We keep getting asked by optics and precision test labs for a dual axis positioning turntable: it turns a camera, gyro or mirror assembly about an upright axis and tilts it about a level one. They need it to hold a pointing angle, and also to creep smoothly at very low rates. Loads go up to 40 kg, with the centre of mass balanced fore and aft and up to 75 mm below the tilt axis. Their fixtures have bases up to 280 x 420 mm and bolt to M8 threads on a 40 mm grid. The load must see out to the front, the back and upwards. Travel is ±170° in azimuth and ±60° in pitch, at 20°/s. Position within ±10″, repeat within ±5″, axes square within 15″ and meeting within 0.5 mm.

The labs' beam lines run 700 mm above the floor, so the axes must cross there. The floors have M12 anchors on a 460 mm square. Everything that turns has to stay inside a 950 mm circle, and the hoists take 250 kg. It's indoor, clean-room-ish use, so IP20 will do. Our existing cabinet drives it: 72 V, 5 A continuous and 12.5 A peak for each axis. The user also needs twelve lines of 30 V, 1.5 A at the load. If the power fails, the load must not swing. For loading and shipping, both axes must lock and take a 300 N shove anywhere on the bare table.

We'd sell about 30 a year. It's a premium product, so accuracy comes before cost, but don't waste money. We have our own mills, lathes, grinders, welding bay and assembly room, and the usual outside suppliers for sheet work, castings, mouldings, plating, electronics, bearings and motion parts.

## Design

**What the angles and loads ask for**

Repeating within 5″ means 24 µrad, or 2.4 µm at a radius of 100 mm. That rules out slack between the motor and the load.

Pitch carries the only steady torque. The load alone gives 40 x 9.81 x 0.075 x sin 60° = 25.5 N m at full tilt. On a level floor, gravity puts no torque on azimuth.

**Two arms round an open cradle**

A single arm would leave one side free. But a 40 kg load then puts 392 N x 0.25 m = 98 N m on one bearing pair. To keep the axis within 15″ (73 µrad), arm and bearings would need 1.3 MN m/rad, which means a much larger bearing and a heavy arm.

I use a U-shaped yoke with a bearing pair in each arm, about 495 mm apart. A U-shaped cradle hangs between them, open to the front, back and top. The yoke is 678 mm wide with 442 mm between its arms. The cradle's lower end sweeps a radius of 298 mm and passes 30 mm above the yoke's floor. A hand can be trapped there, and the model has no guard; one must be agreed with the buyer before release.

**Motors on the axes**

A worm drive would need a smaller motor, but its running clearance and wear exceed 2.4 µm. Both axes therefore have frameless torque motors at 1:1, with an absolute encoder ring that turns with the load. In azimuth it sits on the motor's own shaft. In pitch the motor is on the left stub shaft and the encoder on the right one, so the cradle lies between them and its twist is inside the servo loop.

One micron of eccentricity on the 150 mm azimuth ring reads as 2.8″, so each ring has two opposed read heads that cancel it.

- **Azimuth:** 40 N m rated, 100 N m peak. About 160 kg turns at a radius of gyration near 0.3 m, or 14 kg m²; 40 N m brings it to 20°/s in about 0.13 s.
- **Pitch:** 38 N m rated, 95 N m peak.

**A cradle that nearly balances itself**

The mounting floor lies 140 mm below the pitch axis, so the empty cradle is a pendulum. I estimate 12.5 N m times the sine of its tilt. At 60° that adds 10.8 N m, making 36.3 N m of the 38 rated.

Two steel bars on top of the cheeks contribute 2 x 1.23 kg x 9.81 x 0.12 m = 2.9 N m of balance. Without them the total would be 38.8 N m, over the rating. The cheeks are pocketed only below the axis for the same reason. The floor is a 14 mm skin on ribs, with 77 M8 threads.

**Setting the pitch axis square**

Each arm holds a preloaded 70 x 100 x 16 angular contact pair in a steel sleeve. The heads are machined from opposite sides, and 15″ over 495 mm is only 36 µm. The right sleeve therefore has 0.1 mm of radial play, enough to swing the axis 42″. Once the axis is square, sleeve and yoke are drilled and reamed together for two dowels and stay a matched pair.

The left sleeve fits closely, because the motor beside it has a 0.7 mm air gap. Its outer rings float along the axis, so a change of length does not load the bearings.

**The azimuth spindle**

A 120 x 180 x 28 angular contact pair sits at the top, close to the load. The motor is below it, then a floating 90 x 140 x 24 bearing. The 60 mm shaft bore leaves room for cabling.

The yoke sits on the end of the shaft's spigot, where its twelve M10 screws are. It stands 0.3 mm clear of the flange, so two faces never compete to set the angle. All bearing seals are non-contact, since rubbing lips spoil creeping motion.

**Brake, locks and stops**

A spring-applied 60 N m brake holds pitch when power fails. Azimuth has none, since gravity does not turn it.

For loading, a sliding bolt enters a notched square on the pitch shaft and is rated for 120 N m. A 300 N shove at the cradle's corner gives 300 x 0.298 = 89 N m, or about 5 kN at the notch. The bolt is 30 x 12 mm where it leaves its guide and bends there to about 85 MPa.

On azimuth, a 12 mm index pin at 150 mm radius is rated for 200 N m. The shove gives at most 300 x 0.425 = 128 N m.

Limit sensors trip at 172° and 62°. Polyurethane-cushioned stops meet at about 173.5° and 65°.

**Wires across two joints**

Cable rated for 360° of twist a metre would need 0.47 m for 170°, and the azimuth shaft is only 192 mm long. A 36-way slip ring in its bore takes the lines instead.

On pitch, only the payload cable twists. It has 0.18 m free through the motor, so ±60° uses 333° a metre.

**Making thirty a year**

- **Large bodies:** sand castings, since a pattern pays at this volume and one core gives a closed hollow section. The yoke and cradle are A356 to keep the moving mass down. The fixed pedestal is iron, in two halves, so that the spindle can be built into the upper one. Castings need draft, ribs and core openings; in the yoke these are the head bores, the floor opening and the hole over the shaft, which other pieces close.
- **Shafts, sleeves, spacers and hubs:** turned, with bearing seats ground.
- **Brackets and lock pieces:** milled from bar.
- **Sheet covers, connector plate and flags:** laser cut.
- **Bought:** motors, seven bearings, encoders, brake, slip ring, index plunger and connectors.

**Building and servicing it**

The spindle is built complete, screwed into the upper pedestal half and set on the lower one. The yoke follows, then the left pitch cartridge, the cradle and the right cartridge. After squaring come the pitch motor, encoder, brake and lock.

Both rotors have puller threads, because the magnets would otherwise snatch them into the stators. In-line couplers part the leads behind the connector plate and under the yoke's floor cover. A hatch opens on the azimuth encoder with the table still anchored.

**Check against the brief**

- **40 kg, 75 mm low, at ±60°:** not shown yet; the estimated balance gives 36.3 of 38 N m and 4.8 of 5 A. The margin is under 5%, so a load off centre fore and aft soon uses it up. The first cradle's balance must be measured before release, and trim weights put on the top bars' M6 threads if it is worse. Heating at this hold is to be tested.
- **Travel ±170° and ±60°:** met, with the stops beyond.
- **Existing cabinet:** met for the motors, rated at 72 V, 5 A and 12.5 A peak. The brake also needs 24 V 1.2 A, the encoders and limit sensors a 5 V 1.5 A supply, and each axis two BiSS-C and two limit inputs; the buyer must say whether the cabinet has them.
- **20°/s and smooth creep:** to be tested.
- **±10″, ±5″, squareness and crossing of the axes:** to be tested with an autocollimator, and the crossing with a dial gauge.
- **Fixture base:** met; the flat is 317 x 479 mm, with M8 threads at 40 mm.
- **View to front, back and top:** met; above the mounting floor nothing crosses the 330 mm between the cheeks.
- **Axes at 700 mm, anchors on 460 mm:** met.
- **950 mm circle:** met, 851 mm over the motor drum.
- **250 kg hoist:** an estimated 234 kg leaves 16 kg for the spreader and slings; to be weighed, and the iron pedestal lightened if the lift is over. The centre of mass lies about 330 mm above the floor, so eyes on the pedestal would let the table turn over on the hoist. An M16 eye bolt therefore goes into the top of each yoke arm, 805 mm up, and the table is lifted with both axes locked and the slings upright. The pedestal and all that stands still with it, about 112 kg or 1.1 kN, then hang from the azimuth spindle's angular contact pair, each bearing with a static rating near 100 kN. The lift with a spreader is to be tested.
- **Power failure:** met in pitch once the brake has closed, 60 N m against 36.3; how far the load turns before that is to be tested. Missed in azimuth, unless the buyer allows a coast: it has no brake and comes to rest against its shorted windings, which is to be tested. Question to the buyer, to be answered before the patterns are ordered: does this coast count as a swing? If so, azimuth needs a spring-applied brake too. The model has none, and its torque, its leads and its place on the spindle have still to be worked out.
- **300 N shove when locked:** met, 89 of 120 and 128 of 200 N m. A shove together with a load set down at the cradle's end is not covered. It comes to 40 x 9.81 x 0.24 + 89 = 183 N m, over the lock's 120, but the brief asks for the shove on the bare table only.
- **Twelve payload lines:** met in number and rating, with 12 contacts of 30 V 1.5 A at each connector and 2 A ways in the slip ring. The twist is within 8% of the cable's limit, so its life is to be tested.
- **IP20:** met by covers and gap seals, the widest gap seal being 1 mm against a 12 mm test finger and a 12.5 mm ball; it keeps out fingers, not liquids.
- **Cost:** not costed.

The loaded table's first vibration mode is estimated at 26 to 30 Hz, so the servo loops must be tuned below it. The pitch lock's guide leaves 0.1 mm of play, which its sprung ball only takes up lightly. Sharp edges on the cradle and covers would cut whoever loads the table. The cradle's long edges are therefore bevelled by 0.5 mm and the covers' rims by 0.3 mm. The short edges across the cheeks, the ends of the gutters beside them and the rims of all holes and pockets are drawn sharp, and are broken by hand before painting or anodising.

design.py (build123d, millimetres) builds the pieces and their assembly, and ends with product, the parts list, where each made piece names the folder of its shop programs. Its other words: bodies: what moves as one, the first standing still; joins: how the copies of a body hold; joints: a tree, each at 0 in the pose drawn; after: joints that move first; holds_by: the pair that keeps a setting, or hand, or load; stops: copies that meet at the end of a range; followers: pushed along until they touch; cables: drawn only; order: each copy with the way it comes from, and how far; show: about six seconds of the product at work; carries: the load of its use; yearly: how many are made in a year; spec: the ratings, loads, sizes and flows of such a product; drives: what moves each axis; tools: tool points with their payload; tolerances: datums, sizes and fits that matter, by piece. Part 1 of 4:

FILE: design.py
"""Dual axis positioning turntable: a U cradle tilts in a U yoke that turns on an octagonal pedestal."""

import functools
import math
from typing import NamedTuple

from build123d import *


# ---------------------------------------------------------------- axes
AXIS_Z = 700  # floor to the pitch axis
TILT = 30
AZ_RANGE, PITCH_RANGE = 170, 60  # travel each way
LIMIT_PAST = 2  # the limit sensors trip this far beyond the travel, and the buffers meet 1.5 to 3 further on
SPEED, PAYLOAD = 20, 40  # degrees a second, kg
PAYLOAD_DROP = 75  # the rated load's centre may lie this far under the pitch axis: with the cradle's own 12.5 N m it takes 36 N m at full tilt

# ---------------------------------------------------------------- shop standards
DRAFT = 1  # on cast walls
EDGE = 0.5  # lead-in on turned edges, and the bevel on the cradle's
COVER_EDGE = 0.3  # bevel on the rims of covers
FIT = 0.03  # comes off each side of a pilot, post or tongue
SLIP = 0.05  # play on each side of spacers, hubs, encoder rings and the lock's bolt
SET_PLAY = 0.1  # radial play in which the tail plate and the encoder sleeve are set true before their screws are tightened
TIGHT = 0.006  # is added to the radius of a shaft's bearing seat, ground k5; the bores for the outer rings are H6
REGISTER = 0.07  # comes off the radius of a large spigot that enters a milled bore
DOWEL_POSITION = 0.02  # diameter of the zone for each hole of a close pair of dowels
BOND = 0.05  # radial glue line of stators, rotors, the cable tube and the lead's bush
COVER_T, COVER_GAP = 3, 0.5  # flush covers and the seam round them
THIN_T = 2  # flags, the cable guard and the bottom cover
PINCH = 0.2  # a clamp ring stands off its housing and bears on the bearings; the spacers are ground to suit the measured rings
PITCH_OF = {3: 0.5, 4: 0.7, 5: 0.8, 6: 1, 8: 1.25, 10: 1.5, 12: 1.5, 16: 2}
FINE = 1.5  # pitch of the M20 threads
CLEARANCE = {3: 3.4, 4: 4.5, 5: 5.8, 6: 6.6, 8: 9, 10: 11}
COUNTERBORE = {3: 6, 4: 8, 5: 9, 6: 10.5, 8: 14, 10: 17.5}
HEAD_D = {3: 5.5, 4: 7, 5: 8.5, 6: 10, 8: 13, 10: 16}  # ISO 4762
KEY_AF = {3: 2.5, 4: 3, 5: 4, 6: 5, 8: 6, 10: 8}
CONE_HEAD = 2.24  # ISO 10642 head, in thread diameters

# ---------------------------------------------------------------- pedestal
PED_AF, PED_FLAT = 530, 286  # across flats, and the width of a main flat, at the floor
PED_H, SEAM_Z, SEAM_EDGE = 220, 160, 0.6
FOOT_T, FOOT_R = 20, 14
ANCHOR_PITCH, ANCHOR_D = 460, 14  # for M12 floor anchors
PED_WALL, CAST_R = 9, 6
LEDGE_T, LEDGE_BORE = 16, 366  # the flange that carries the upper half
LEDGE_Z = SEAM_Z - LEDGE_T
BOSS_D, BOSS_IN = 36, 14  # upright bosses in the lower half
SOLE_WALL, SOLE_DEPTH = 7, 6  # recess for the bottom cover
DECK_T, RIB_T, PED_HUB_D = 10, 11, 290  # upper half
JOINT_R, PED_DOWEL_R = 198, 240
PED_DOWEL_FLOAT = 1  # the right dowel places the upper half; the left one clocks it, in a slot that frees the pin so far each way along the radius
RING_D, RING_STEP_D, RING_STEP, RING_SUNK = 432, 362, 4, 2
RING_T = RING_SUNK + 2 * RING_STEP
POST_R, POST_D, POST_L, POST_SUNK = 228, 20, 40, 20  # azimuth stop and dog, each sunk in a socket that takes the blow
BUFFER_D, BUFFER_L = 32, 15
PANEL_W, PANEL_H, PANEL_R, PANEL_X, PANEL_Z = 240, 104, 7, 261.5, 76  # connector plate on the left, service hatch on the right
PANEL_WINDOW, PANEL_WINDOW_R, PANEL_INSET, PANEL_GAP = (206, 76), 10, 8, 1.5
SOCKET_Z, USER_AT = 92, (-64, -20)
SOCKET_Y, SOCKET_HOLE = 28, 25
SOCKET_D, SOCKET_FLANGE, SOCKET_T, SOCKET_PITCH, SOCKET_BACK_D, SOCKET_BACK = 25.4, 31, 1.6, 24.6, 24, 12  # MIL-DTL-26482, shell 16
PLUG_D, PLUG_L, PLUG_GAP, BOOT_D, BOOT_L = 29.5, 37, 4, 17, 23
NIPPLE_D, NIPPLE_L = 12, 8  # the boot is stretched over it
EARTH_X, EARTH_PITCH = -205, 14  # two earth screws under the ledge
LEDGE_CLIPS, CLIP_SKEW = [(-197, -62), (-205, 58)], 60  # posts for the two motor couplers and for the trunk's

# ---------------------------------------------------------------- yoke, sized at its parting plane
YOKE_W, YOKE_GAP, YOKE_DEPTH = 672, 442, 214
YOKE_BOTTOM, YOKE_FLOOR = 242, 372
BEVEL_X, BEVEL_Z, BEVEL_R = 280, 420, (70, 60)  # outer lower corners
CROTCH_X, CROTCH_Z, CROTCH_R = 198, 470, (30, 80)  # inner lower corners
YOKE_EDGE_R = 2
HEAD_R = YOKE_DEPTH / 2
HEAD_FACE, HEAD_BOSS_D = 339, 210  # from the centre to the machined face of each head
PAD_Z, PAD_D = 241, 326  # round pad under the beam
HATCH_X, HATCH_Z, HATCH_D, HATCH_BORE, HATCH_SCREW_R = 278, 458, 64, 44, 27.5
FLOOR_COVER_D, FLOOR_COVER_T, FLOOR_SEAT, FLOOR_BORE, FLOOR_SCREW_R = 180, 4, 367, 144, 81
YOKE_WALL, YOKE_HUB_D, YOKE_HUB_Z, CORE_TOP = 12, 176, 276, 635
HEAD_BORE, HEAD_FLOOR = 174, 255  # the room in each head
WINDOW_X, WINDOW = 294, (52, 56)  # cable way from arm to head
DOG_SEAT, DOG_BOSS_H, FLOOR_BOSS_H = 265, 32, 11
LIFT_X, LIFT_Z, LIFT_FACE_D, LIFT_MOUTH = 242, 805, 36, 20  # an M16 hole for a DIN 580 eye bolt on top of each head, far above the centre of mass; the table is lifted by a spreader with upright slings, with both axes locked
DRUM_D, DRUM_L, DRUM_FLANGE, DRUM_EDGE, DRUM_SCREW_R = 196, 75, 4, 1, 92
LID_T, LID_CLOCK = 6, 30  # the drum's end, and the angle of its first screw
DRUM_SPIGOT, LID_PILOT, LID_CLIP_R = 49, 2, 48
WAY_D, WAY_ANGLE, WAY_MOUTH, WAY_END = 8, 260, 22, 312  # the payload cable's way through the drum's wall, past the stator
CAP_D, CAP_L, CAP_EDGE = 208, 19, 4
CAP_WALL, CAP_SPIGOT = 11, 6

# ---------------------------------------------------------------- cradle, sized from the pitch axis
PLATE_L, PLATE_T, PLATE_DROP = 480, 38, 140  # the floor of the U
GRID, GRID_COLUMNS, GRID_ROWS = 40, 7, 11
CLEAR_W, CHEEK_T, CHEEK_TOP, CHEEK_TOP_L = 330, 32, 110, 270
CHEEK_OUT = CLEAR_W / 2 + CHEEK_T
GUTTER = 6  # beside each cheek, where the cutter runs out of the mounting face, which is left bare
PORT_V, PORT_W, PORT_D = 145, -80, 60
CHEEK_COVER_D, CHEEK_COVER_SCREW_R = 124, 56.5
RECESS_D, RECESS_DEPTH = 105, 10  # under each cover, for the heads of the stub's screws
BAR_L, BAR_T, BAR_EDGE, BAR_PITCH, TRIM_V = 245, 20, 1, 85, 35
SKIN_T, PLATE_RIB, PLATE_RIM, RIBS_V = 14, 9, 11, (-140, -60, 60, 140)  # the floor is a skin on cross ribs
POCKET_DEPTH, POCKET_R = 22, 11  # the cheeks are lightened below the axis only, which helps the balance
CHEEK_POCKET = [(70, -166), (226, -166), (226, -10), (112, -10), (70, -70)]
DOG_L, DOG_W, DOG_H, DOG_R, DOG_ANGLE, DOG_PITCH = 36, 16, 20, 80, 81, 20
STOP_PIN_R, STOP_PIN_D, STOP_PIN_L, PIN_BUFFER_D = 74, 16, 54, 24
PIN_HEAD_D, PIN_HEAD_T = 20, 4  # shut in under the motor sleeve's flange

# ---------------------------------------------------------------- stow lock on the right cap: holds the level cradle against 120 N m while it is loaded or shipped, and is drawn back once the drive carries the load
SQUARE, SQUARE_T, SQUARE_R, LOCK_GAP = 40, 20, 2, 1
NOSE_D, TONGUE_W, TONGUE_H = 30, 12, 7
NOTCH_W, NOTCH_DEPTH, LOCK_TRAVEL = 12, 7, 16
BOLT_W, BOLT_T, BOLT_NOSE, TAIL_T = 30, 22, 9, 12
GRIP_W, GRIP_T = 98, 6.5  # the bolt's cross head gives a finger ledge on each side of the guide
GUIDE_W, GUIDE_H, GUIDE_TOP = 62, 48, 48
GUIDE_SCREW_X, GUIDE_SCREW_Y, GUIDE_DOWEL_Y = 23, 16, -5  # two screws and a dowel in each leg
DETENT_Y, DIMPLE_D, DIMPLE_DEPTH = 5.5, 2.8, 2  # a sprung ball holds the bolt at both ends with 10 N; the bolt weighs 3 N
GUIDE_MID = GUIDE_TOP + GUIDE_H / 2
BOLT_TIP = SQUARE / 2 - NOTCH_DEPTH + LOCK_TRAVEL  # below the axis, drawn back

# ---------------------------------------------------------------- azimuth lock behind the yoke: an index pin drops into a bush in the top ring and holds 200 N m
INDEX_R, INDEX_Z, INDEX_BUSH_D = 150, 263.5, 22  # the plunger's place, and the height of its seat
INDEX_FLOAT = 2  # the bush is pressed in with its slot along the radius, which frees the pin so far each way, since the bracket stands on a cast face
HOLDER_W, HOLDER_REACH, HOLDER_FOOT, HOLDER_BACK, HOLDER_T, HOLDER_R = 80, 59, 17, 26, 12, 8.5  # its bracket
HOLDER_SCREW_X, HOLDER_SCREW_Z = 29, 16


# ---------------------------------------------------------------- bought units
class Bearing(NamedTuple):
    bore: float
    outside: float
    width: float
    ball: float
    balls: int
    angular: bool

    @property
    def pitch_r(self):
        return (self.bore + self.outside) / 4

    @property
    def seat_r(self):
        return self.bore / 2 + TIGHT

    @property
    def inner_land(self):
        """Radius to which a shoulder may cover the inner ring."""
        return math.floor(self.pitch_r - 0.3 * self.ball)

    @property
    def outer_land(self):
        """Radius from which a shoulder may cover the outer ring."""
        return math.ceil(self.pitch_r + 0.5 * self.ball)


class Motor(NamedTuple):
    outside: float
    gap_d: float
    bore: float
    stack: float
    rated: float
    peak: float


class Nut(NamedTuple):
    thread: float
    outside: float
    face: float
    height: float


AZ_BEARING = Bearing(120, 180, 28, 18, 22, True)  # 7024 AC P4, sealed
TAIL_BEARING = Bearing(90, 140, 24, 15, 16, False)  # 6018 P5 C3, shielded
PITCH_BEARING = Bearing(70, 100, 16, 8.7, 24, True)  # 71914 AC P4, sealed
SHIELD_T, SHIELD_IN, SHIELD_GAP = 0.8, 0.6, 0.2  # the seals don't rub, since friction spoils creeping rates
AZ_MOTOR = Motor(250, 200, 176, 40, 40, 100)
PITCH_MOTOR = Motor(170, 128, 106, 90, 38, 95)
END_TURNS, STATOR_RIM, AIR_GAP, MAGNET_PAST, SLOTS, POLES, LEAD_L = 10, 4, 0.7, 2, 36, 42, 3
AZ_NUT, PITCH_NUT, NUT_PITCH = Nut(115, 150, 137, 19), Nut(65, 85, 79, 12), 2  # DIN 981 KM 23 and KM 13
AZ_SCALE_D, PITCH_SCALE_D, SCALE_W = 150, 115, 10  # optical encoder rings, square in section
READER, READER_PITCH, READER_GAP = (17, 36, 16.5), 18, 0.8
SENSOR, SENSOR_Y, SENSOR_PITCH, SENSOR_SLOT = (22, 14, 14), 8, 7, (10, 5)
BRAKE_D, BRAKE_L, BRAKE_TORQUE, BRAKE_SCREW_R, BRAKE_LEAD_R = 165, 34, 60, 72.5, 75  # spring-applied
BRAKE_PLATE, DISC_D, DISC_T, DISC_GAP, BRAKE_HUB_D, BRAKE_HUB_L = 4, 126, 5, 0.1, 46, 29
SLIP_RING_D, SLIP_RING_L, SLIP_FLANGE_D, SLIP_FLANGE_T, SLIP_SCREW_R, SLIP_CAP_D, SLIP_CAP_H = 50, 216, 80, 5, 35, 46, 10
SLIP_TAIL_D, SLIP_TAIL_L, SLIP_PIN_D, SLIP_PIN_R, SLIP_PIN_L = 40, 18, 4, 17, 28  # its standing part
INDEX_D, INDEX_THREAD, INDEX_AF, INDEX_HEX, INDEX_PIN, INDEX_TRAVEL, KNOB_D, KNOB_H = 20, 33, 22, 10, 12, 12, 33, 32
DETENT_D, DETENT_L, DETENT_BALL, DETENT_STROKE = 6, 15, 3.5, 1
USER_THREAD, USER_THREAD_L, USER_AF, USER_HEX, USER_NOSE, USER_BACK = 20, 10, 22, 4, 10, 40  # M12 feed-through for the payload, IEC 61076-2-101
POWER_D, TRUNK_D, USER_D, READER_CABLE_D, BRAKE_CABLE_D, SENSOR_CABLE_D, EARTH_D = 9, 6.5, 6, 4.5, 4, 3, 3
COUPLER_D, COUPLER_L, M12_D, M12_L, COUPLER_HELD = 19, 88, 15, 70, 17  # in-line connectors, mated, and how far from their end a clip holds them
CLIP_BAND, CLIP_LIFT, WIRE_LIFT = 1.5, 40, 20
CLIP_ARM = {SENSOR_CABLE_D: 10, USER_D: 13, M12_D: 16, COUPLER_D: 18}  # from what a clip holds to its screw
BUSH_D, BUSH_BORE, BUSH_L, BUSH_FLANGE = 14, 10, 12, 2

# ---------------------------------------------------------------- encoder stations, measured from their mounting face
STATION_OUT, STATION_SCREW_Y = 13, 24  # from an encoder ring's rim to the brackets' screws
BRACKET_W, BRACKET_L, READER_LIFT, SENSOR_LIFT = 14, 62, 12, 24
SCALE_LIFT, SCALE_FLANGE, FLAG_LIFT = 15, 4, 30
FACE_IN, BEAM_IN, FLAG_IN, SENSOR_SCREW_X = 12, 7, 4, 3  # sensor's face, its beam and the flag's tip, inside the station
AZ_STATION, PITCH_STATION = AZ_SCALE_D / 2 + STATION_OUT, PITCH_SCALE_D / 2 + STATION_OUT
BOARD, BOARD_T, BOARD_BACK, BOARD_LIFT = (32, 62), 1.6, 6, 10
BOARD_ROW, HEADER_H = 10, 8
TRUNK_PINS, READER_PINS, SENSOR_PINS, HEADER_PITCH = 12, 6, 3, 2  # JST PH
TRUNK_AT, READERS_AT, SENSORS_AT = [(0, 0)], [(BOARD_ROW, 4), (BOARD_ROW, 20)], [(BOARD_ROW, -21), (BOARD_ROW, -10)]

# ---------------------------------------------------------------- azimuth spindle, heights above the floor
FLANGE_D, FLANGE_Z, SPIGOT_D, SPIGOT_H, SHAFT_BORE = 192, 224, 160, 5, 60
FLANGE_RELIEF = 0.3  # the yoke sits on the spigot's end, where its screws are, and its pad stands clear of the flange
AZ_TOP, AZ_SPACER = 210, 6
AZ_SEAT = AZ_TOP - 2 * AZ_BEARING.width - AZ_SPACER
HOUSING_D, NECK_D, NECK_SHORT, HOUSING_SCREW_R = 280, 224, 3, 132.5
AZ_CLAMP_D, AZ_CLAMP_T, AZ_CLAMP_SCREW_R = 220, 10, 101
WEIR_D, MAZE, MAZE_RELIEF = 184, 0.5, 1.5  # the clamp ring rises under the shaft's flange, so that what falls past it stays outside; gap of the labyrinths
ROTOR_TOP, ROTOR_SHOULDER, ROTOR_SEAT_D = 126, 3, 95
ROTOR_UNDERCUT, AZ_PULLER_R = 5, 70  # the rotor hub's underside clears the tail plate
AZ_STACK_Z = ROTOR_TOP - ROTOR_SHOULDER - MAGNET_PAST - AZ_MOTOR.stack
SHAFT_END, TAIL_PLATE_T, TAIL_HUB_D = 54, 12, 160
END_GAP = 0.5  # the shaft ends short, so that the encoder hub clamps tail bearing and rotor hub against the shoulder
TAIL_TOP, HOUSING_Z = SHAFT_END + TAIL_BEARING.width, SHAFT_END + TAIL_PLATE_T
KEY, KEY_DEPTH, KEY_Z = (14, 9, 32), 5.5, 103  # DIN 6885 A
YOKE_SCREW_R, YOKE_DOWEL_R, HUB_SCREW_R, HUB_BORE = 60, 44, 38, 52
LEAD_ANGLE, BOARD_ANGLE, BOARD_R = 225, 135, 122
GUARD_R, GUARD_W, GUARD_LIFT, GUARD_HOLE_D, GUARD_HOLE_X = 108, 64, 35, 42, -12  # a plate between the standing cables and the turning flag
FORK_W, FORK_FLOAT = SLIP_PIN_D + 0.6, 2.5  # the guard's fork leaves the slip ring's pin free along the radius, so that its tail may run out
YOKE_BOARD_X, YOKE_EARTH_ANGLE = 38, 120
YOKE_CLIPS, BRAKE_CLIP_SKEW = [(-38, -26), (-38, 30), (30, -52)], 35  # posts for the couplers of motor, payload and brake

# ---------------------------------------------------------------- pitch cartridges, distances from the centre
STUB_FLANGE_D, STUB_FLANGE_T, STUB_SPIGOT_D, STUB_BORE, STUB_SCREW_R = 114, 24, 80, 28, 46.5
SLEEVE_D, SLEEVE_IN, SLEEVE_LIP, SLEEVE_FLANGE_D, SLEEVE_FLANGE_T, SLEEVE_SCREW_R = 120, 223, 6, 170, 14, 73
PITCH_SPACER, FLOAT = 5, 1
PITCH_SEAT = SLEEVE_IN + SLEEVE_LIP
PITCH_TOP = PITCH_SEAT + 2 * PITCH_BEARING.width + PITCH_SPACER
SLEEVE_OUT = HEAD_FLOOR + SLEEVE_FLANGE_T
PITCH_CLAMP_D, PITCH_CLAMP_T, PITCH_CLAMP_SCREW_R = 122, 6, 55.5
STUB_END, STUB_PILOT_D, STUB_PILOT, STUB_END_SCREW_R = 285, 60, 5, 22
HUB_WEB, PULLER_R = 35, 36
TUBE_IN, TUBE_OUT, TUBE_WALL = 179, 393, 5
BRAKE_KEY, BRAKE_KEY_DEPTH = (8, 7, 25), 4  # DIN 6885 A
PITCH_STACK = HEAD_FACE - DRUM_SPIGOT
PITCH_LEAD_ANGLE, PITCH_LEAD_RUN = 310, 46  # where the motor's lead leaves the end turns, and how far it runs before it turns down the arm
CAP_FACE = HEAD_FACE + CAP_L
BRAKE_FACE = CAP_FACE - CAP_WALL - BRAKE_L
PITCH_FLAG_D, FLAG_SCREW_R = 84, 35
WIRE_CLIP_R, WIRE_CLIP_ANGLES = 72, (45, 135)  # they keep the sensors' cables off the flag

UP, DOWN, RIGHT, LEFT, FRONT, BACK = (0, 0, 1), (0, 0, -1), (1, 0, 0), (-1, 0, 0), (0, -1, 0), (0, 1, 0)
LEAN = math.tan(math.radians(DRAFT))
ON_FLOOR = (Align.CENTER, Align.CENTER, Align.MIN)


# ================================================================ features that many pieces share
class Holes(NamedTuple):
    """Like holes that enter a face whose outward normal is `way`. `size` is the screw's, or the diameter of a plain or reamed hole."""

    kind: str  # tapped, clear, counterbored, countersunk, reamed or plain
    size: float
    points: list
    way: tuple
    depth: float
    head: float = 0  # depth of a counterbore
    blind: bool = False
    fine: float = 0  # pitch of a fine thread
    mouth: float = 0  # diameter of a 90 degree cone at the face

    @property
    def pitch(self):
        return self.fine or PITCH_OF[self.size]

    @property
    def drilled(self):
        """Diameter and depth of the drilled hole."""
        if self.kind == "tapped":
            return round(self.size - self.pitch + 0.01, 1), self.depth + 3 * self.pitch * self.blind
        if self.kind == "reamed":
            return self.size - 0.2, self.depth + self.blind
        return self.size if self.kind == "plain" else CLEARANCE[self.size], self.depth

    def seats(self, lift=0):
        """Where the screws or pins of these holes sit."""
        return [Plane(Vector(p), z_dir=self.way).offset(lift - self.head).location for p in self.points]


def drill(patterns):
    for holes in patterns.values():
        diameter, depth = holes.drilled
        with Locations(*holes.seats(holes.head)):
            if holes.kind == "counterbored":
                CounterBoreHole(diameter / 2, COUNTERBORE[holes.size] / 2, holes.head, depth)
            elif holes.kind == "countersunk" or holes.mouth:
                CounterSinkHole(diameter / 2, (holes.mouth or CONE_HEAD * holes.size) / 2, depth, 90)
            else:
                Cylinder(diameter / 2, depth, align=(Align.CENTER, Align.CENTER, Align.MAX), mode=Mode.SUBTRACT)
            if holes.kind in ("tapped", "reamed"):
                Cylinder(holes.size / 2, holes.depth, align=(Align.CENTER, Align.CENTER, Align.MAX), mode=Mode.SUBTRACT)


def polar(radius, angle, z=0, across=0):
    c, s = math.cos(math.radians(angle)), math.sin(math.radians(angle))
    return radius * c - across * s, radius * s + across * c, z


def circle_of(count, radius, z, start=0):
    return [polar(radius, start + k * 360 / count, z) for k in range(count)]


def stations(radius, angles, z):
    return [polar(radius, angle, z, side * STATION_SCREW_Y) for angle in angles for side in (-1, 1)]


def lathe_section(*corners):
    """Corners (r, z), counter-clockwise, with every outside corner broken by EDGE or by its own third number."""
    points = []
    for before, corner, after in zip(corners[-1:] + corners[:-1], corners, corners[1:] + corners[:1]):
        a, b, c = (Vector(p[0], p[1]) for p in (before, corner, after))
        edge = corner[2] if len(corner) > 2 else EDGE
        if edge and b.X > 0 and (b - a).cross(c - b).Z > 0:
            points += [b + (a - b).normalized() * edge, b + (c - b).normalized() * edge]
        else:
            points.append(b)
    return [(round(p.X, 3), round(p.Y, 3)) for p in points]


def half_section(points):
    with BuildSketch(Plane.XZ) as section:
        Polygon(*points, align=None)
    return section.sketch


def turned(section, holes=None):
    with BuildPart() as piece:
        revolve(half_section(section), Axis.Z)
        drill(holes or {})
    return piece.part


def tube_section(inner, outer, length, edge=EDGE):
    return lathe_section((inner, 0, edge), (outer, 0, edge), (outer, length, edge), (inner, length, edge))


def disc(diameter, thickness, holes):
    with BuildPart() as piece:
        Cylinder(diameter / 2, thickness, align=ON_FLOOR)
        chamfer(piece.edges().filter_by(Plane.XY), COVER_EDGE)
        drill(holes)
    return piece.part


def octagon_corners(across_flats):
    half, flat = across_flats / 2, (PED_FLAT - (PED_AF - across_flats) * math.tan(math.pi / 8)) / 2
    return [polar(half, angle, across=side * flat)[:2] for angle in (0, 90, 180, 270) for side in (-1, 1)]


def across_at(z):
    """The pedestal across flats at a height."""
    return PED_AF - 2 * z * LEAN


# ================================================================ pedestal
DIAGONAL = (PED_AF + PED_FLAT) / 2 / math.sqrt(2)
BOSSES = [polar((PED_AF / 2 if angle % 90 == 0 else DIAGONAL) - BOSS_IN, angle)[:2] for angle in (45, 90, 135, 225, 270, 315)]
BOSS_SCREWS = [polar((PED_AF / 2 if angle % 90 == 0 else DIAGONAL) - BOSS_IN - 6, angle)[:2] for angle in (45, 90, 135, 225, 270, 315)]
PANEL_SCREWS = [(a * (PANEL_W / 2 - PANEL_INSET), b * (PANEL_H / 2 - PANEL_INSET)) for a in (-1, 1) for b in (-1, 1)]
SOLE_AF, SOLE_R = PED_AF - 2 * SOLE_WALL, 12
PANEL_PLANES = [Plane((-PANEL_X, 0, PANEL_Z), x_dir=FRONT, z_dir=LEFT), Plane((PANEL_X, 0, PANEL_Z), x_dir=BACK, z_dir=RIGHT)]
BASE_HOLES = {
    "anchors": Holes("plain", ANCHOR_D, circle_of(4, ANCHOR_PITCH / math.sqrt(2), 0, 45), DOWN, FOOT_T),
    "cover": Holes("tapped", 5, [(x, y, SOLE_DEPTH) for x, y in BOSS_SCREWS], DOWN, 12, blind=True),
    "joint": Holes("tapped", 8, circle_of(8, JOINT_R, SEAM_Z, 22.5), UP, LEDGE_T),
    "dowels": Holes("reamed", 8, circle_of(2, PED_DOWEL_R, SEAM_Z), UP, 10, blind=True),
    "clips": Holes("tapped", 5, [(x, y, SEAM_Z) for x, y in LEDGE_CLIPS], UP, LEDGE_T),
    "earth": Holes("tapped", 5, [(EARTH_X, k * EARTH_PITCH, SEAM_Z) for k in (-1, 0)], UP, LEDGE_T),
    **{name: Holes("tapped", 4, [(side * PANEL_X, y, PANEL_Z + z) for y, z in PANEL_SCREWS], (side, 0, 0), PED_WALL) for name, side in (("panel", -1), ("hatch", 1))},
}


def base_skin(stock=0):
    sole = Plane.XY.offset(-stock)
    with BuildPart() as skin:
        with BuildSketch(sole):
            Polygon(*octagon_corners(across_at(-stock)), align=None)
        extrude(amount=SEAM_Z + 2 * stock, taper=DRAFT)
        with BuildSketch(sole):
            RectangleRounded(across_at(-stock), across_at(-stock), FOOT_R + stock * LEAN)
        extrude(amount=FOOT_T + stock, taper=DRAFT)
        fillet([e for e in skin.edges() if abs(e.center().Z - FOOT_T) < 0.01 and abs(abs(e.center().X) - abs(e.center().Y)) < 0.01 and e.length > PED_FLAT / 2], CAST_R / 2)
    return skin.part


def base_casting(stock=0):
    """The lower half as cast, with stock on its sole and its seam."""
    with BuildPart() as room:
        with BuildSketch(Plane.XY.offset(-stock)):
            Polygon(*octagon_corners(across_at(-stock) - 2 * PED_WALL), align=None)
            with Locations(*BOSSES):
                Circle(BOSS_D / 2 - stock * LEAN, mode=Mode.SUBTRACT)
            fillet(vertices(), 2 * CAST_R)
        extrude(amount=LEDGE_Z + stock, taper=DRAFT)
        fillet(room.edges().group_by(Axis.Z)[-1], CAST_R / 2)
    with BuildPart() as base:
        add(base_skin(stock))
        add(room.part, mode=Mode.SUBTRACT)
        with BuildSketch(Plane.XY.offset(LEDGE_Z)):
            Circle(LEDGE_BORE / 2)
        extrude(amount=2 * LEDGE_T, taper=2 * DRAFT, mode=Mode.SUBTRACT)
        for plane in PANEL_PLANES:
            with BuildSketch(plane):
                RectangleRounded(PANEL_W + 2 * PANEL_GAP, PANEL_H + 2 * PANEL_GAP, PANEL_R + PANEL_GAP)
            extrude(amount=PED_WALL, mode=Mode.SUBTRACT)
            with BuildSketch(plane):
                RectangleRounded(*PANEL_WINDOW, PANEL_WINDOW_R)
            extrude(amount=-1.5 * PED_WALL, mode=Mode.SUBTRACT)
    return base.part


def sole_outline(gap=0):
    with BuildSketch() as outline:
        Polygon(*octagon_corners(SOLE_AF - 2 * gap), align=None)
        fillet(vertices(), SOLE_R)
    return outline.sketch


def make_pedestal_base():
    with BuildPart() as base:
        add(base_casting())
        chamfer(base.faces().sort_by(Axis.Z)[-1].outer_wire().edges(), SEAM_EDGE)
        extrude(sole_outline(), amount=SOLE_DEPTH, dir=UP, mode=Mode.SUBTRACT)
        drill(BASE_HOLES)
    return base.part


TOP_H = PED_H - SEAM_Z
RING_SEAT, POST_SEAT = TOP_H - RING_SUNK, TOP_H - POST_SUNK
RING_SCREWS = [polar(RING_STEP_D / 2 - 19, angle)[:2] for angle in (12, 168, 192, 348)]  # under the yoke
TOP_HOLES = {
    "joint": Holes("counterbored", 8, circle_of(8, JOINT_R, RING_SEAT, 22.5), UP, RING_SEAT, 15),
    "housing": Holes("counterbored", 8, circle_of(8, HOUSING_SCREW_R, RING_SEAT), UP, RING_SEAT, 10),
    "ring": Holes("tapped", 6, [(x, y, RING_SEAT) for x, y in RING_SCREWS], UP, DECK_T - RING_SUNK),
    "post": Holes("tapped", 6, [(POST_R, 0, POST_SEAT)], UP, 14, blind=True),
    "dowel": Holes("reamed", 8, [(PED_DOWEL_R, 0, 0)], DOWN, 13, blind=True),
}


def dowel_slot():
    with BuildSketch() as slot:
        with Locations((-PED_DOWEL_R, 0)):
            SlotCenterToCenter(2 * PED_DOWEL_FLOAT, TOP_HOLES["dowel"].size + 2 * FIT)
    return slot.sketch


def top_skin(stock=0):
    with BuildPart() as skin:
        with BuildSketch(Plane.XY.offset(-stock)):
            Polygon(*octagon_corners(across_at(SEAM_Z - stock)), align=None)
        extrude(amount=TOP_H + stock, taper=DRAFT)
    return skin.part


def top_pockets(stock=0):
    """The cored pockets of the upper half, which leave a deck on eight ribs round a hub."""
    with BuildPart() as pockets:
        with BuildSketch():
            Polygon(*octagon_corners(across_at(SEAM_Z) - 2 * PED_WALL), align=None)
            Circle(PED_HUB_D / 2, mode=Mode.SUBTRACT)
            with PolarLocations(PED_AF / 2, 8, 22.5):
                Rectangle(PED_AF / 1.5, RIB_T, mode=Mode.SUBTRACT)
            with PolarLocations(JOINT_R, 8, 22.5):
                Circle(BOSS_D / 2, mode=Mode.SUBTRACT)
            with PolarLocations(PED_DOWEL_R + 8, 2):
                SlotOverall(2 * BOSS_D, BOSS_D, mode=Mode.SUBTRACT)
            fillet(vertices(), CAST_R + 2)
        plan = pockets.pending_faces[:]
        extrude(amount=TOP_H - DECK_T, taper=1.5 * DRAFT)
        fillet(pockets.edges().group_by(Axis.Z)[-1], CAST_R - 2)
        if stock:
            extrude(plan, amount=stock, dir=DOWN)
    return pockets.part


def make_pedestal_top():
    with BuildPart() as top:
        add(top_skin())
        chamfer(top.faces().sort_by(Axis.Z)[0].edges(), SEAM_EDGE)
        add(top_pockets(), mode=Mode.SUBTRACT)
        Cylinder(NECK_D / 2, TOP_H, align=ON_FLOOR, mode=Mode.SUBTRACT)
        Cone(NECK_D / 2 + EDGE, NECK_D / 2, EDGE, align=ON_FLOOR, mode=Mode.SUBTRACT)
        with Locations((0, 0, RING_SEAT)):
            Cylinder(RING_D / 2, RING_SUNK, align=ON_FLOOR, mode=Mode.SUBTRACT)
        with Locations((POST_R, 0, POST_SEAT)):
            Cylinder(POST_D / 2, POST_SUNK, align=ON_FLOOR, mode=Mode.SUBTRACT)
        extrude(dowel_slot(), amount=TOP_HOLES["dowel"].depth, dir=UP, mode=Mode.SUBTRACT)
        drill(TOP_HOLES)
    return top.part


RING_BORE, RING_PLAY = FLANGE_D + 2, 0.1  # a gap seal round the shaft's flange
RING_SECTION = lathe_section((RING_BORE / 2, 0, 0), (RING_D / 2 - RING_PLAY, 0, 0), (RING_D / 2 - RING_PLAY, RING_T - RING_STEP), (RING_STEP_D / 2, RING_T - RING_STEP), (RING_STEP_D / 2, RING_T), (RING_BORE / 2, RING_T))
RING_HOLES = {"screws": Holes("countersunk", 6, [(x, y, RING_T) for x, y in RING_SCREWS], UP, RING_T),
              "bush": Holes("reamed", INDEX_BUSH_D, [(0, INDEX_R, RING_T)], UP, RING_T)}


def make_top_ring():
    return turned(RING_SECTION, RING_HOLES)


BOTTOM_HOLES = {"screws": Holes("clear", 5, [(x, y, 0) for x, y in BOSS_SCREWS], DOWN, THIN_T)}


def make_bottom_cover():
    with BuildPart() as cover:
        extrude(sole_outline(COVER_GAP), amount=THIN_T, dir=UP)
        chamfer(cover.edges().filter_by(Plane.XY), COVER_EDGE)
        drill(BOTTOM_HOLES)
    return cover.part


SOCKET_SCREWS = [(a * SOCKET_PITCH / 2, b * SOCKET_PITCH / 2) for a in (-1, 1) for b in (-1, 1)]
SOCKETS_AT = [(side * SOCKET_Y, SOCKET_Z - PANEL_Z) for side in (1, -1)]  # power, signals
SERVICE_HOLES = {"screws": Holes("clear", 4, [(x, y, COVER_T) for x, y in PANEL_SCREWS], UP, COVER_T)}
PANEL_HOLES = {
    **SERVICE_HOLES,
    "sockets": Holes("plain", SOCKET_HOLE, [(a, b, COVER_T) for a, b in SOCKETS_AT], UP, COVER_T),
    "socket screws": Holes("tapped", 3, [(a + x, b + y, COVER_T) for a, b in SOCKETS_AT for x, y in SOCKET_SCREWS], UP, COVER_T),
    "payload": Holes("plain", USER_THREAD + 0.5, [(*USER_AT, COVER_T)], UP, COVER_T),
    "earth": Holes("clear", 5, [(0, 0, COVER_T)], UP, COVER_T),
}


def side_plate(holes):
    with BuildPart() as plate:
        with BuildSketch():
            RectangleRounded(PANEL_W, PANEL_H, PANEL_R)
        extrude(amount=COVER_T)
        chamfer(plate.edges().filter_by(Plane.XY), COVER_EDGE)
        drill(holes)
    return plate.part


def make_connector_plate():  # opens on the couplers and the azimuth board
    return side_plate(PANEL_HOLES)


def make_service_hatch():  # opens on the azimuth scale and its sensors, with the table left on its anchors
    return side_plate(SERVICE_HOLES)


POST_SECTION = lathe_section((0, 0), (POST_D / 2 - FIT, 0), (POST_D / 2 - FIT, POST_L), (0, POST_L))
POST_HOLES = {"screw": Holes("counterbored", 6, [(0, 0, POST_L)], UP, POST_L, 7)}


def make_stop_post():
    return turned(POST_SECTION, POST_HOLES)


# ================================================================ azimuth spindle
def up_from(datum, *corners):
    """A lathe section whose corners are given along the joint's axis, drawn from the piece's own datum."""
    return lathe_section(*[(r, z - datum, *edge) for r, z, *edge in corners])


NECK_TOP = AZ_TOP - NECK_SHORT - PINCH
STATOR_TOP = AZ_STACK_Z + AZ_MOTOR.stack
HOUSING_SECTION = up_from(
    HOUSING_Z,
    (AZ_MOTOR.outside / 2 + BOND, HOUSING_Z, 1), (HOUSING_D / 2, HOUSING_Z), (HOUSING_D / 2, SEAM_Z, 1), (NECK_D / 2 - REGISTER, SEAM_Z), (NECK_D / 2 - REGISTER, NECK_TOP, 1),
    (AZ_BEARING.outside / 2, NECK_TOP, 1), (AZ_BEARING.outside / 2, AZ_SEAT), (AZ_BEARING.outer_land, AZ_SEAT), (AZ_BEARING.outer_land, STATOR_TOP + END_TURNS + 3),
    (AZ_MOTOR.outside / 2 - 2, STATOR_TOP + END_TURNS + 3), (AZ_MOTOR.outside / 2 - 2, STATOR_TOP), (AZ_MOTOR.outside / 2 + BOND, STATOR_TOP))
HOUSING_HOLES = {
    "clamp": Holes("tapped", 6, circle_of(8, AZ_CLAMP_SCREW_R, NECK_TOP - HOUSING_Z), UP, 15, blind=True),
    "pedestal": Holes("tapped", 8, circle_of(8, HOUSING_SCREW_R, SEAM_Z - HOUSING_Z), UP, 20, blind=True),
    "tail": Holes("tapped", 6, circle_of(8, HOUSING_SCREW_R, 0, 22.5), DOWN, 14, blind=True),
}


def make_spindle_housing():
    return turned(HOUSING_SECTION, HOUSING_HOLES)


AZ_CLAMP_Z = NECK_TOP + PINCH
AZ_CLAMP_SECTION = up_from(
    AZ_CLAMP_Z,
    (AZ_BEARING.outside / 2 + SLIP, AZ_CLAMP_Z), (AZ_CLAMP_D / 2, AZ_CLAMP_Z), (AZ_CLAMP_D / 2, AZ_CLAMP_Z + AZ_CLAMP_T), (WEIR_D / 2, AZ_CLAMP_Z + AZ_CLAMP_T), (WEIR_D / 2, FLANGE_Z - MAZE),
    (AZ_BEARING.inner_land + MAZE, FLANGE_Z - MAZE), (AZ_BEARING.inner_land + MAZE, AZ_TOP + MAZE_RELIEF), (AZ_BEARING.outer_land, AZ_TOP + MAZE_RELIEF), (AZ_BEARING.outer_land, AZ_TOP),
    (AZ_BEARING.outside / 2 + SLIP, AZ_TOP))
AZ_CLAMP_HOLES = {"screws": Holes("countersunk", 6, circle_of(8, AZ_CLAMP_SCREW_R, AZ_CLAMP_T), UP, AZ_CLAMP_T)}


def make_azimuth_clamp_ring():
    return turned(AZ_CLAMP_SECTION, AZ_CLAMP_HOLES)


AZ_INNER_SECTION = tube_section(AZ_BEARING.bore / 2 + SLIP, AZ_BEARING.inner_land, AZ_SPACER)
AZ_OUTER_SECTION = tube_section(AZ_BEARING.outer_land - 2, AZ_BEARING.outside / 2 - SLIP, AZ_SPACER)


def make_azimuth_inner_spacer():
    return turned(AZ_INNER_SECTION)


def make_azimuth_outer_spacer():
    return turned(AZ_OUTER_SECTION)


SHAFT_TOP = PAD_Z + SPIGOT_H
RELIEF_W, RELIEF_DEPTH = 4, 1.5  # where a locknut's thread runs out


def nut_seat(nut, start, end):
    """Corners of a locknut's thread from its free end to the far wall of its relief."""
    way = math.copysign(1, end - start)
    return [(nut.thread / 2, start, RELIEF_DEPTH), (nut.thread / 2, end - way * RELIEF_W, 0), (nut.thread / 2 - RELIEF_DEPTH, end - way * RELIEF_W), (nut.thread / 2 - RELIEF_DEPTH, end)]


SHAFT_SECTION = up_from(
    SHAFT_END,
    (SHAFT_BORE / 2, SHAFT_END + END_GAP, 1), (TAIL_BEARING.seat_r, SHAFT_END + END_GAP, 1), (TAIL_BEARING.seat_r, TAIL_TOP + 2), (ROTOR_SEAT_D / 2 - SLIP, TAIL_TOP + 2, 1), (ROTOR_SEAT_D / 2 - SLIP, ROTOR_TOP),
    *nut_seat(AZ_NUT, ROTOR_TOP, AZ_SEAT + 3), (AZ_BEARING.seat_r, AZ_SEAT + 3, 1), (AZ_BEARING.seat_r, AZ_TOP), (AZ_BEARING.inner_land, AZ_TOP), (AZ_BEARING.inner_land, FLANGE_Z),
    (FLANGE_D / 2, FLANGE_Z), (FLANGE_D / 2, PAD_Z - FLANGE_RELIEF), (SPIGOT_D / 2 - REGISTER, PAD_Z - FLANGE_RELIEF), (SPIGOT_D / 2 - REGISTER, SHAFT_TOP, 1), (SHAFT_BORE / 2, SHAFT_TOP, 1))
SHAFT_HOLES = {
    "yoke": Holes("tapped", 10, circle_of(12, YOKE_SCREW_R, SHAFT_TOP - SHAFT_END, 15), UP, 19, blind=True),
    "dowel": Holes("reamed", 8, [(0, YOKE_DOWEL_R, SHAFT_TOP - SHAFT_END)], UP, 12, blind=True),  # the spigot centres the yoke, and one dowel clocks it
    "hub": Holes("tapped", 5, circle_of(6, HUB_SCREW_R, END_GAP, 30), DOWN, 13, blind=True),
    "hub dowel": Holes("reamed", 5, [(HUB_SCREW_R, 0, END_GAP)], DOWN, 8, blind=True),
}
KEYWAY = Plane((ROTOR_SEAT_D / 2 - KEY_DEPTH, 0, KEY_Z - SHAFT_END), x_dir=UP, z_dir=RIGHT)


def make_azimuth_shaft():
    with BuildPart() as shaft:
        revolve(half_section(SHAFT_SECTION), Axis.Z)
        with BuildSketch(KEYWAY):
            SlotOverall(KEY[2], KEY[0])
        extrude(amount=KEY[1], mode=Mode.SUBTRACT)
        drill(SHAFT_HOLES)
    return shaft.part


AZ_ROTOR_HUB_SECTION = up_from(
    TAIL_TOP,
    (ROTOR_SEAT_D / 2, TAIL_TOP), (TAIL_BEARING.inner_land, TAIL_TOP), (TAIL_BEARING.inner_land, TAIL_TOP + ROTOR_UNDERCUT), (AZ_MOTOR.bore / 2 - BOND, TAIL_TOP + ROTOR_UNDERCUT, 1),
    (AZ_MOTOR.bore / 2 - BOND, ROTOR_TOP - ROTOR_SHOULDER), (AZ_MOTOR.bore / 2 + 5, ROTOR_TOP - ROTOR_SHOULDER), (AZ_MOTOR.bore / 2 + 5, ROTOR_TOP), (ROTOR_SEAT_D / 2, ROTOR_TOP, 1))
KEYWAY_TO = ROTOR_SEAT_D / 2 - KEY_DEPTH + KEY[1] + 0.3
# three studs in a bridge on the shaft's end hold the rotor square, let it in against its magnets' pull, and draw it out
AZ_ROTOR_HUB_HOLES = {"puller": Holes("tapped", 8, circle_of(3, AZ_PULLER_R, ROTOR_UNDERCUT, 60), DOWN, 16, blind=True)}


def make_azimuth_rotor_hub():
    with BuildPart() as hub:
        revolve(half_section(AZ_ROTOR_HUB_SECTION), Axis.Z)
        Box(KEYWAY_TO, KEY[0], ROTOR_TOP - TAIL_TOP, align=(Align.MIN, Align.CENTER, Align.MIN), mode=Mode.SUBTRACT)
        drill(AZ_ROTOR_HUB_HOLES)
    return hub.part


def lead_radius(motor):
    return (motor.outside / 2 - STATOR_RIM + motor.gap_d / 2 + 2) / 2


TAIL_PILOT, TAIL_PILOT_R, TAIL_HUB_H = 2.5, AZ_MOTOR.outside / 2 + BOND - SET_PLAY, TAIL_BEARING.width + FLOAT + 2.5
TAIL_SECTION = lathe_section(
    (TAIL_BEARING.outside / 2, 0, 1), (HOUSING_D / 2, 0), (HOUSING_D / 2, TAIL_PLATE_T), (TAIL_PILOT_R, TAIL_PLATE_T), (TAIL_PILOT_R, TAIL_PLATE_T + TAIL_PILOT),
    (TAIL_HUB_D / 2, TAIL_PLATE_T + TAIL_PILOT), (TAIL_HUB_D / 2, TAIL_HUB_H), (TAIL_BEARING.outer_land, TAIL_HUB_H), (TAIL_BEARING.outer_land, TAIL_BEARING.width + FLOAT),
    (TAIL_BEARING.outside / 2, TAIL_BEARING.width + FLOAT))
TAIL_WEB = TAIL_PLATE_T + TAIL_PILOT
TAIL_HOLES = {
    "screws": Holes("counterbored", 6, circle_of(8, HOUSING_SCREW_R, 0, 22.5), DOWN, TAIL_PLATE_T, 7),
    "brackets": Holes("tapped", 4, stations(AZ_STATION, (0, 90, 270), 0), DOWN, TAIL_WEB),
    "board": Holes("tapped", 4, stations(BOARD_R, (BOARD_ANGLE,), 0), DOWN, TAIL_WEB),
    "guard": Holes("tapped", 4, stations(GUARD_R, (180,), 0), DOWN, TAIL_WEB),
    "lead": Holes("plain", BUSH_D, [polar(lead_radius(AZ_MOTOR), LEAD_ANGLE)], DOWN, TAIL_WEB),
}


def make_tail_plate():  # centred by its own bearing, with the shaft turning, before its screws are tightened
    return turned(TAIL_SECTION, TAIL_HOLES)


GUARD_Z = SHAFT_END - GUARD_LIFT - THIN_T
GUARD_HOLES = {
    "screws": Holes("clear", 4, stations(GUARD_R, (180,), 0), DOWN, THIN_T),
    "leads": Holes("plain", GUARD_HOLE_D, [(GUARD_HOLE_X, 0, 0)], DOWN, THIN_T),
}


def make_cable_guard():  # also keeps the slip ring's standing part from turning
    inner, outer = SLIP_PIN_R + 8, -GUARD_R - 8
    with BuildPart() as guard:
        with BuildSketch(), Locations(((inner + outer) / 2, 0)):
            RectangleRounded(inner - outer, GUARD_W, PANEL_R)
        extrude(amount=THIN_T)
        with BuildSketch(), Locations((inner, 0)):
            SlotCenterToCenter(2 * (inner - SLIP_PIN_R + FORK_FLOAT), FORK_W)
        extrude(amount=THIN_T, mode=Mode.SUBTRACT)
        drill(GUARD_HOLES)
    return guard.part


def scale_seat(diameter):
    """Corners of the flange and seat of an encoder ring, up to the flag's face."""
    seat = diameter / 2 - SCALE_W - SLIP
    return [(diameter / 2 - 0.5, SCALE_LIFT - SCALE_FLANGE), (diameter / 2 - 0.5, SCALE_LIFT), (seat, SCALE_LIFT), (seat, SCALE_LIFT + SCALE_W), (seat - 5, SCALE_LIFT + SCALE_W), (seat - 5, FLAG_LIFT)]


def scale_screws(diameter, z):
    return circle_of(6, (diameter - SCALE_W) / 2, z)


AZ_FLAG_SCREWS = [(-HUB_SCREW_R - 14, side * 7) for side in (-1, 1)]
AZ_HUB_SECTION = lathe_section((HUB_BORE / 2, -4, 1), (SHAFT_BORE / 2 - FIT, -4), (SHAFT_BORE / 2 - FIT, 0), (TAIL_BEARING.inner_land, 0), (TAIL_BEARING.inner_land, SCALE_LIFT - SCALE_FLANGE),
                               *scale_seat(AZ_SCALE_D), (HUB_BORE / 2, FLAG_LIFT, 3))
AZ_HUB_HOLES = {
    "screws": Holes("counterbored", 5, circle_of(6, HUB_SCREW_R, FLAG_LIFT, 30), UP, FLAG_LIFT, 10),
    "flag": Holes("tapped", 3, [(x, y, FLAG_LIFT) for x, y in AZ_FLAG_SCREWS], UP, 8, blind=True),
    "dowel": Holes("reamed", 5, [(HUB_SCREW_R, 0, 0)], DOWN, 9, blind=True),
    "scale": Holes("tapped", 3, scale_screws(AZ_SCALE_D, SCALE_LIFT - SCALE_FLANGE), DOWN, SCALE_FLANGE),
}


def make_azimuth_encoder_hub():
    return turned(AZ_HUB_SECTION, AZ_HUB_HOLES)


def trip_angle(station, travel):
    """How far from the sensors' middle a flag's edge stands at mid travel."""
    return travel + LIMIT_PAST + math.degrees(math.atan(SENSOR_Y / (station - BEAM_IN)))

AZ_FLAG_HOLES = {"screws": Holes("clear", 3, [(x, y, THIN_T) for x, y in AZ_FLAG_SCREWS], UP, THIN_T)}


def make_azimuth_flag():
    finger = 2 * (AZ_STATION - BEAM_IN) * math.sin(math.radians(trip_angle(AZ_STATION, AZ_RANGE)))
    root = AZ_FLAG_SCREWS[0][0]
    with BuildPart() as flag:
        with BuildSketch():
            with Locations((root, 0)):
                Rectangle(14, 26)
                Rectangle(AZ_STATION - FLAG_IN + root, finger, align=(Align.MAX, Align.CENTER))
            fillet(vertices(), 1.5)
        extrude(amount=THIN_T)
        drill(AZ_FLAG_HOLES)
    return flag.part


def bracket_holes(height, tapped):
    return {"screws": Holes("counterbored", 4, stations(0, (0,), height), UP, height, height - 7),
            "unit": Holes("tapped", 3, [(x, y, height) for x, y in tapped], UP, min(height, 12), blind=height > 12)}


READER_SCREWS = [(0, side * READER_PITCH / 2) for side in (-1, 1)]
SENSOR_SCREWS = [(SENSOR_SCREW_X, side * SENSOR_PITCH / 2) for side in (-1, 1)]
READER_BRACKET_HOLES = bracket_holes(READER_LIFT, READER_SCREWS)
SENSOR_BRACKET_HOLES = bracket_holes(SENSOR_LIFT, [(x, side * SENSOR_Y + y) for side in (-1, 1) for x, y in SENSOR_SCREWS])
BLOCK_R = 3


def block(length, width, height, holes):
    with BuildPart() as piece:
        with BuildSketch():
            RectangleRounded(length, width, BLOCK_R)
        extrude(amount=height)
        drill(holes)
    return piece.part


def make_reader_bracket():
    return block(BRACKET_W, BRACKET_L, READER_LIFT, READER_BRACKET_HOLES)


def make_sensor_bracket():
    return block(BRACKET_W, BRACKET_L, SENSOR_LIFT, SENSOR_BRACKET_HOLES)


BOARD_HOLES = {"screws": Holes("plain", 4.3, stations(0, (0,), BOARD_T), UP, BOARD_T)}


def make_junction_board():
    with BuildPart() as board:
        with BuildSketch():
            with Locations((BOARD[0] / 2 - BOARD_BACK, 0)):
                Rectangle(*BOARD)
        extrude(amount=BOARD_T)
        drill(BOARD_HOLES)
    return board.part


# ================================================================ yoke
def on_head(side, points, height=AXIS_Z):
    """Points (across, up, distance from the centre) about the pitch axis, on the right (1) or left (-1)."""
    return [(side * u, side * a, height + b) for a, b, u in points]


SLIP_SCREWS = circle_of(3, SLIP_SCREW_R, 0, 180)
YOKE_HOLES = {
    "shaft": Holes("counterbored", 10, circle_of(12, YOKE_SCREW_R, YOKE_HUB_Z, 15), UP, YOKE_HUB_Z - SHAFT_TOP, 11),
    "slip ring and board": Holes("tapped", 4, [(x, y, YOKE_HUB_Z) for x, y, _ in SLIP_SCREWS + stations(YOKE_BOARD_X, (0,), 0)], UP, 13, blind=True),
    "clips": Holes("tapped", 5, [(x, y, YOKE_HUB_Z) for x, y in YOKE_CLIPS], UP, 12, blind=True),
    "earth": Holes("tapped", 5, [polar(YOKE_SCREW_R, YOKE_EARTH_ANGLE, YOKE_HUB_Z)], UP, 12, blind=True),
    "floor cover": Holes("tapped", 4, circle_of(4, FLOOR_SCREW_R, FLOOR_SEAT, 70), UP, 10, blind=True),
    "dowel": Holes("reamed", 8, [(0, YOKE_DOWEL_R, SHAFT_TOP)], DOWN, 13, blind=True),
    "dog": Holes("tapped", 6, [(-POST_R, 0, DOG_SEAT)], DOWN, 14, blind=True),
    "eyes": Holes("tapped", 16, [(side * LIFT_X, 0, LIFT_Z) for side in (-1, 1)], UP, 30, blind=True, mouth=LIFT_MOUTH),
    "index bracket": Holes("tapped", 8, [(side * HOLDER_SCREW_X, HEAD_R, INDEX_Z + HOLDER_SCREW_Z) for side in (-1, 1)], BACK, YOKE_WALL + 1),
    "sleeve dowels": Holes("reamed", 6, on_head(1, circle_of(2, SLEEVE_SCREW_R, HEAD_FLOOR, 30)), RIGHT, HEAD_FLOOR - YOKE_GAP / 2),
    "stop pin": Holes("reamed", STOP_PIN_D, on_head(-1, [(0, -STOP_PIN_R, HEAD_FLOOR)]), LEFT, HEAD_FLOOR - YOKE_GAP / 2),
    **{f"{name} sleeve": Holes("tapped", 8, on_head(side, circle_of(6, SLEEVE_SCREW_R, HEAD_FLOOR)), (side, 0, 0), 21, blind=True) for name, side in (("left", -1), ("right", 1))},
    **{f"{name} cap": Holes("tapped", 5, on_head(side, circle_of(6, DRUM_SCREW_R, HEAD_FACE)), (side, 0, 0), 16, blind=True) for name, side in (("left", -1), ("right", 1))},
    **{f"{name} hatches": Holes("tapped", 3, [(x + a, side * (HEAD_R - COVER_T), HATCH_Z + b) for x in (-HATCH_X, HATCH_X) for a, b, _ in circle_of(4, HATCH_SCREW_R, 0)], (0, side, 0), YOKE_WALL - COVER_T)
       for name, side in (("front", -1), ("back", 1))},
}


def yoke_outline(top, wall=0):
    """The U at the parting plane; with a wall, the room inside it."""
    outer, inner = YOKE_W / 2, YOKE_GAP / 2
    half = [(BEVEL_X, YOKE_BOTTOM), (outer, BEVEL_Z), (outer, top), (inner, top), (inner, CROTCH_Z), (CROTCH_X, YOKE_FLOOR)]
    with BuildSketch(Plane.XZ) as outline:
        Polygon(*half, *[(-x, z) for x, z in reversed(half)], align=None)
        for (x, z), radius in zip((half[0], half[1], half[5], half[4]), BEVEL_R + CROTCH_R):
            fillet([v for v in outline.vertices() if abs(abs(v.X) - x) + abs(v.Y - z) < 0.01], radius)
        if wall:
            offset(amount=-wall)
            fillet(outline.vertices().group_by(Axis.Y)[-1], CAST_R + 2)
    return outline.sketch


@functools.cache
def yoke_skin():
    with BuildPart() as skin:
        extrude(yoke_outline(AXIS_Z + HEAD_R + YOKE_WALL), amount=HEAD_R, taper=DRAFT)
        mirror(about=Plane.XZ)
        with BuildSketch(Plane.YZ):
            with Locations((0, AXIS_Z)):
                Rectangle(2 * YOKE_DEPTH, YOKE_DEPTH, align=(Align.CENTER, Align.MIN))
                Circle(HEAD_R, mode=Mode.SUBTRACT)
        extrude(amount=YOKE_W, both=True, mode=Mode.SUBTRACT)
        fillet([e for e in skin.edges() if (e.center().Z < AXIS_Z - 1 and abs(e.center().Y) > HEAD_R - 0.01) or (e.center().Z > AXIS_Z + 1 and e.length > HEAD_R * 1.4)], YOKE_EDGE_R)
        with Locations(*[Plane((side * (YOKE_W / 2 - YOKE_WALL), 0, AXIS_Z), z_dir=(side, 0, 0)) for side in (-1, 1)]):
            Cylinder(HEAD_BOSS_D / 2 - 0.5, HEAD_FACE - YOKE_W / 2 + YOKE_WALL, align=ON_FLOOR)
        extrude(pad_outline(), amount=YOKE_WALL / 2)
    return skin.part


def pad_outline():
    with BuildSketch(Plane.XY.offset(PAD_Z)) as pad:
        Circle(PAD_D / 2)
        Rectangle(PAD_D, YOKE_DEPTH, mode=Mode.INTERSECT)
    return pad.sketch


def cast_boss(diameter, height):
    """A boss with a fillet round its root, which lies just under the wall's face."""
    with BuildPart() as boss:
        with Locations((0, 0, -0.2)):
            Cylinder(diameter / 2, height + 0.2, align=ON_FLOOR)
            Cylinder(diameter / 2 + CAST_R, 1, align=(Align.CENTER, Align.CENTER, Align.MAX))
        fillet(boss.edges().filter_by(GeomType.CIRCLE).group_by(Axis.Z)[1].sort_by(SortBy.RADIUS)[0], CAST_R - 2)
    return boss.part


@functools.cache
def yoke_room():
    """The cored hollow of beam and arms, with the cable ways into the heads."""
    with BuildPart() as room:
        extrude(yoke_outline(CORE_TOP + YOKE_WALL, YOKE_WALL), amount=HEAD_R - YOKE_WALL, taper=DRAFT)
        fillet(room.edges().group_by(Axis.Y)[0], CAST_R - 1)
        mirror(about=Plane.XZ)
        with Locations((0, 0, AXIS_Z)):
            Cylinder(HEAD_BOSS_D / 2 - 1, YOKE_W, rotation=(0, 90, 0), mode=Mode.SUBTRACT)
        with Locations((0, 0, YOKE_BOTTOM + YOKE_WALL)):
            add(cast_boss(YOKE_HUB_D, YOKE_HUB_Z - YOKE_BOTTOM - YOKE_WALL), mode=Mode.SUBTRACT)
            with Locations((-POST_R, 0)):
                add(cast_boss(BOSS_D, DOG_BOSS_H), mode=Mode.SUBTRACT)
        with Locations(Plane((0, 0, YOKE_FLOOR - YOKE_WALL), z_dir=DOWN)):
            add(cast_boss(YOKE_HUB_D, FLOOR_BOSS_H), mode=Mode.SUBTRACT)
        with BuildSketch(Plane.XY.offset(AXIS_Z - HEAD_R - YOKE_WALL)):
            with Locations((-WINDOW_X, 0), (WINDOW_X, 0)):
                RectangleRounded(*WINDOW, CAST_R + 2)
        extrude(amount=HEAD_R / 2)
    return room.part


def cable_way(plane):
    """A notch from the motor's room out to the circle of the drum's screws."""
    with BuildSketch(plane) as way:
        with Locations(polar(DRUM_SCREW_R - WAY_D, WAY_ANGLE)):
            SlotCenterToCenter(2 * WAY_D, WAY_D, WAY_ANGLE)
    return way.sketch
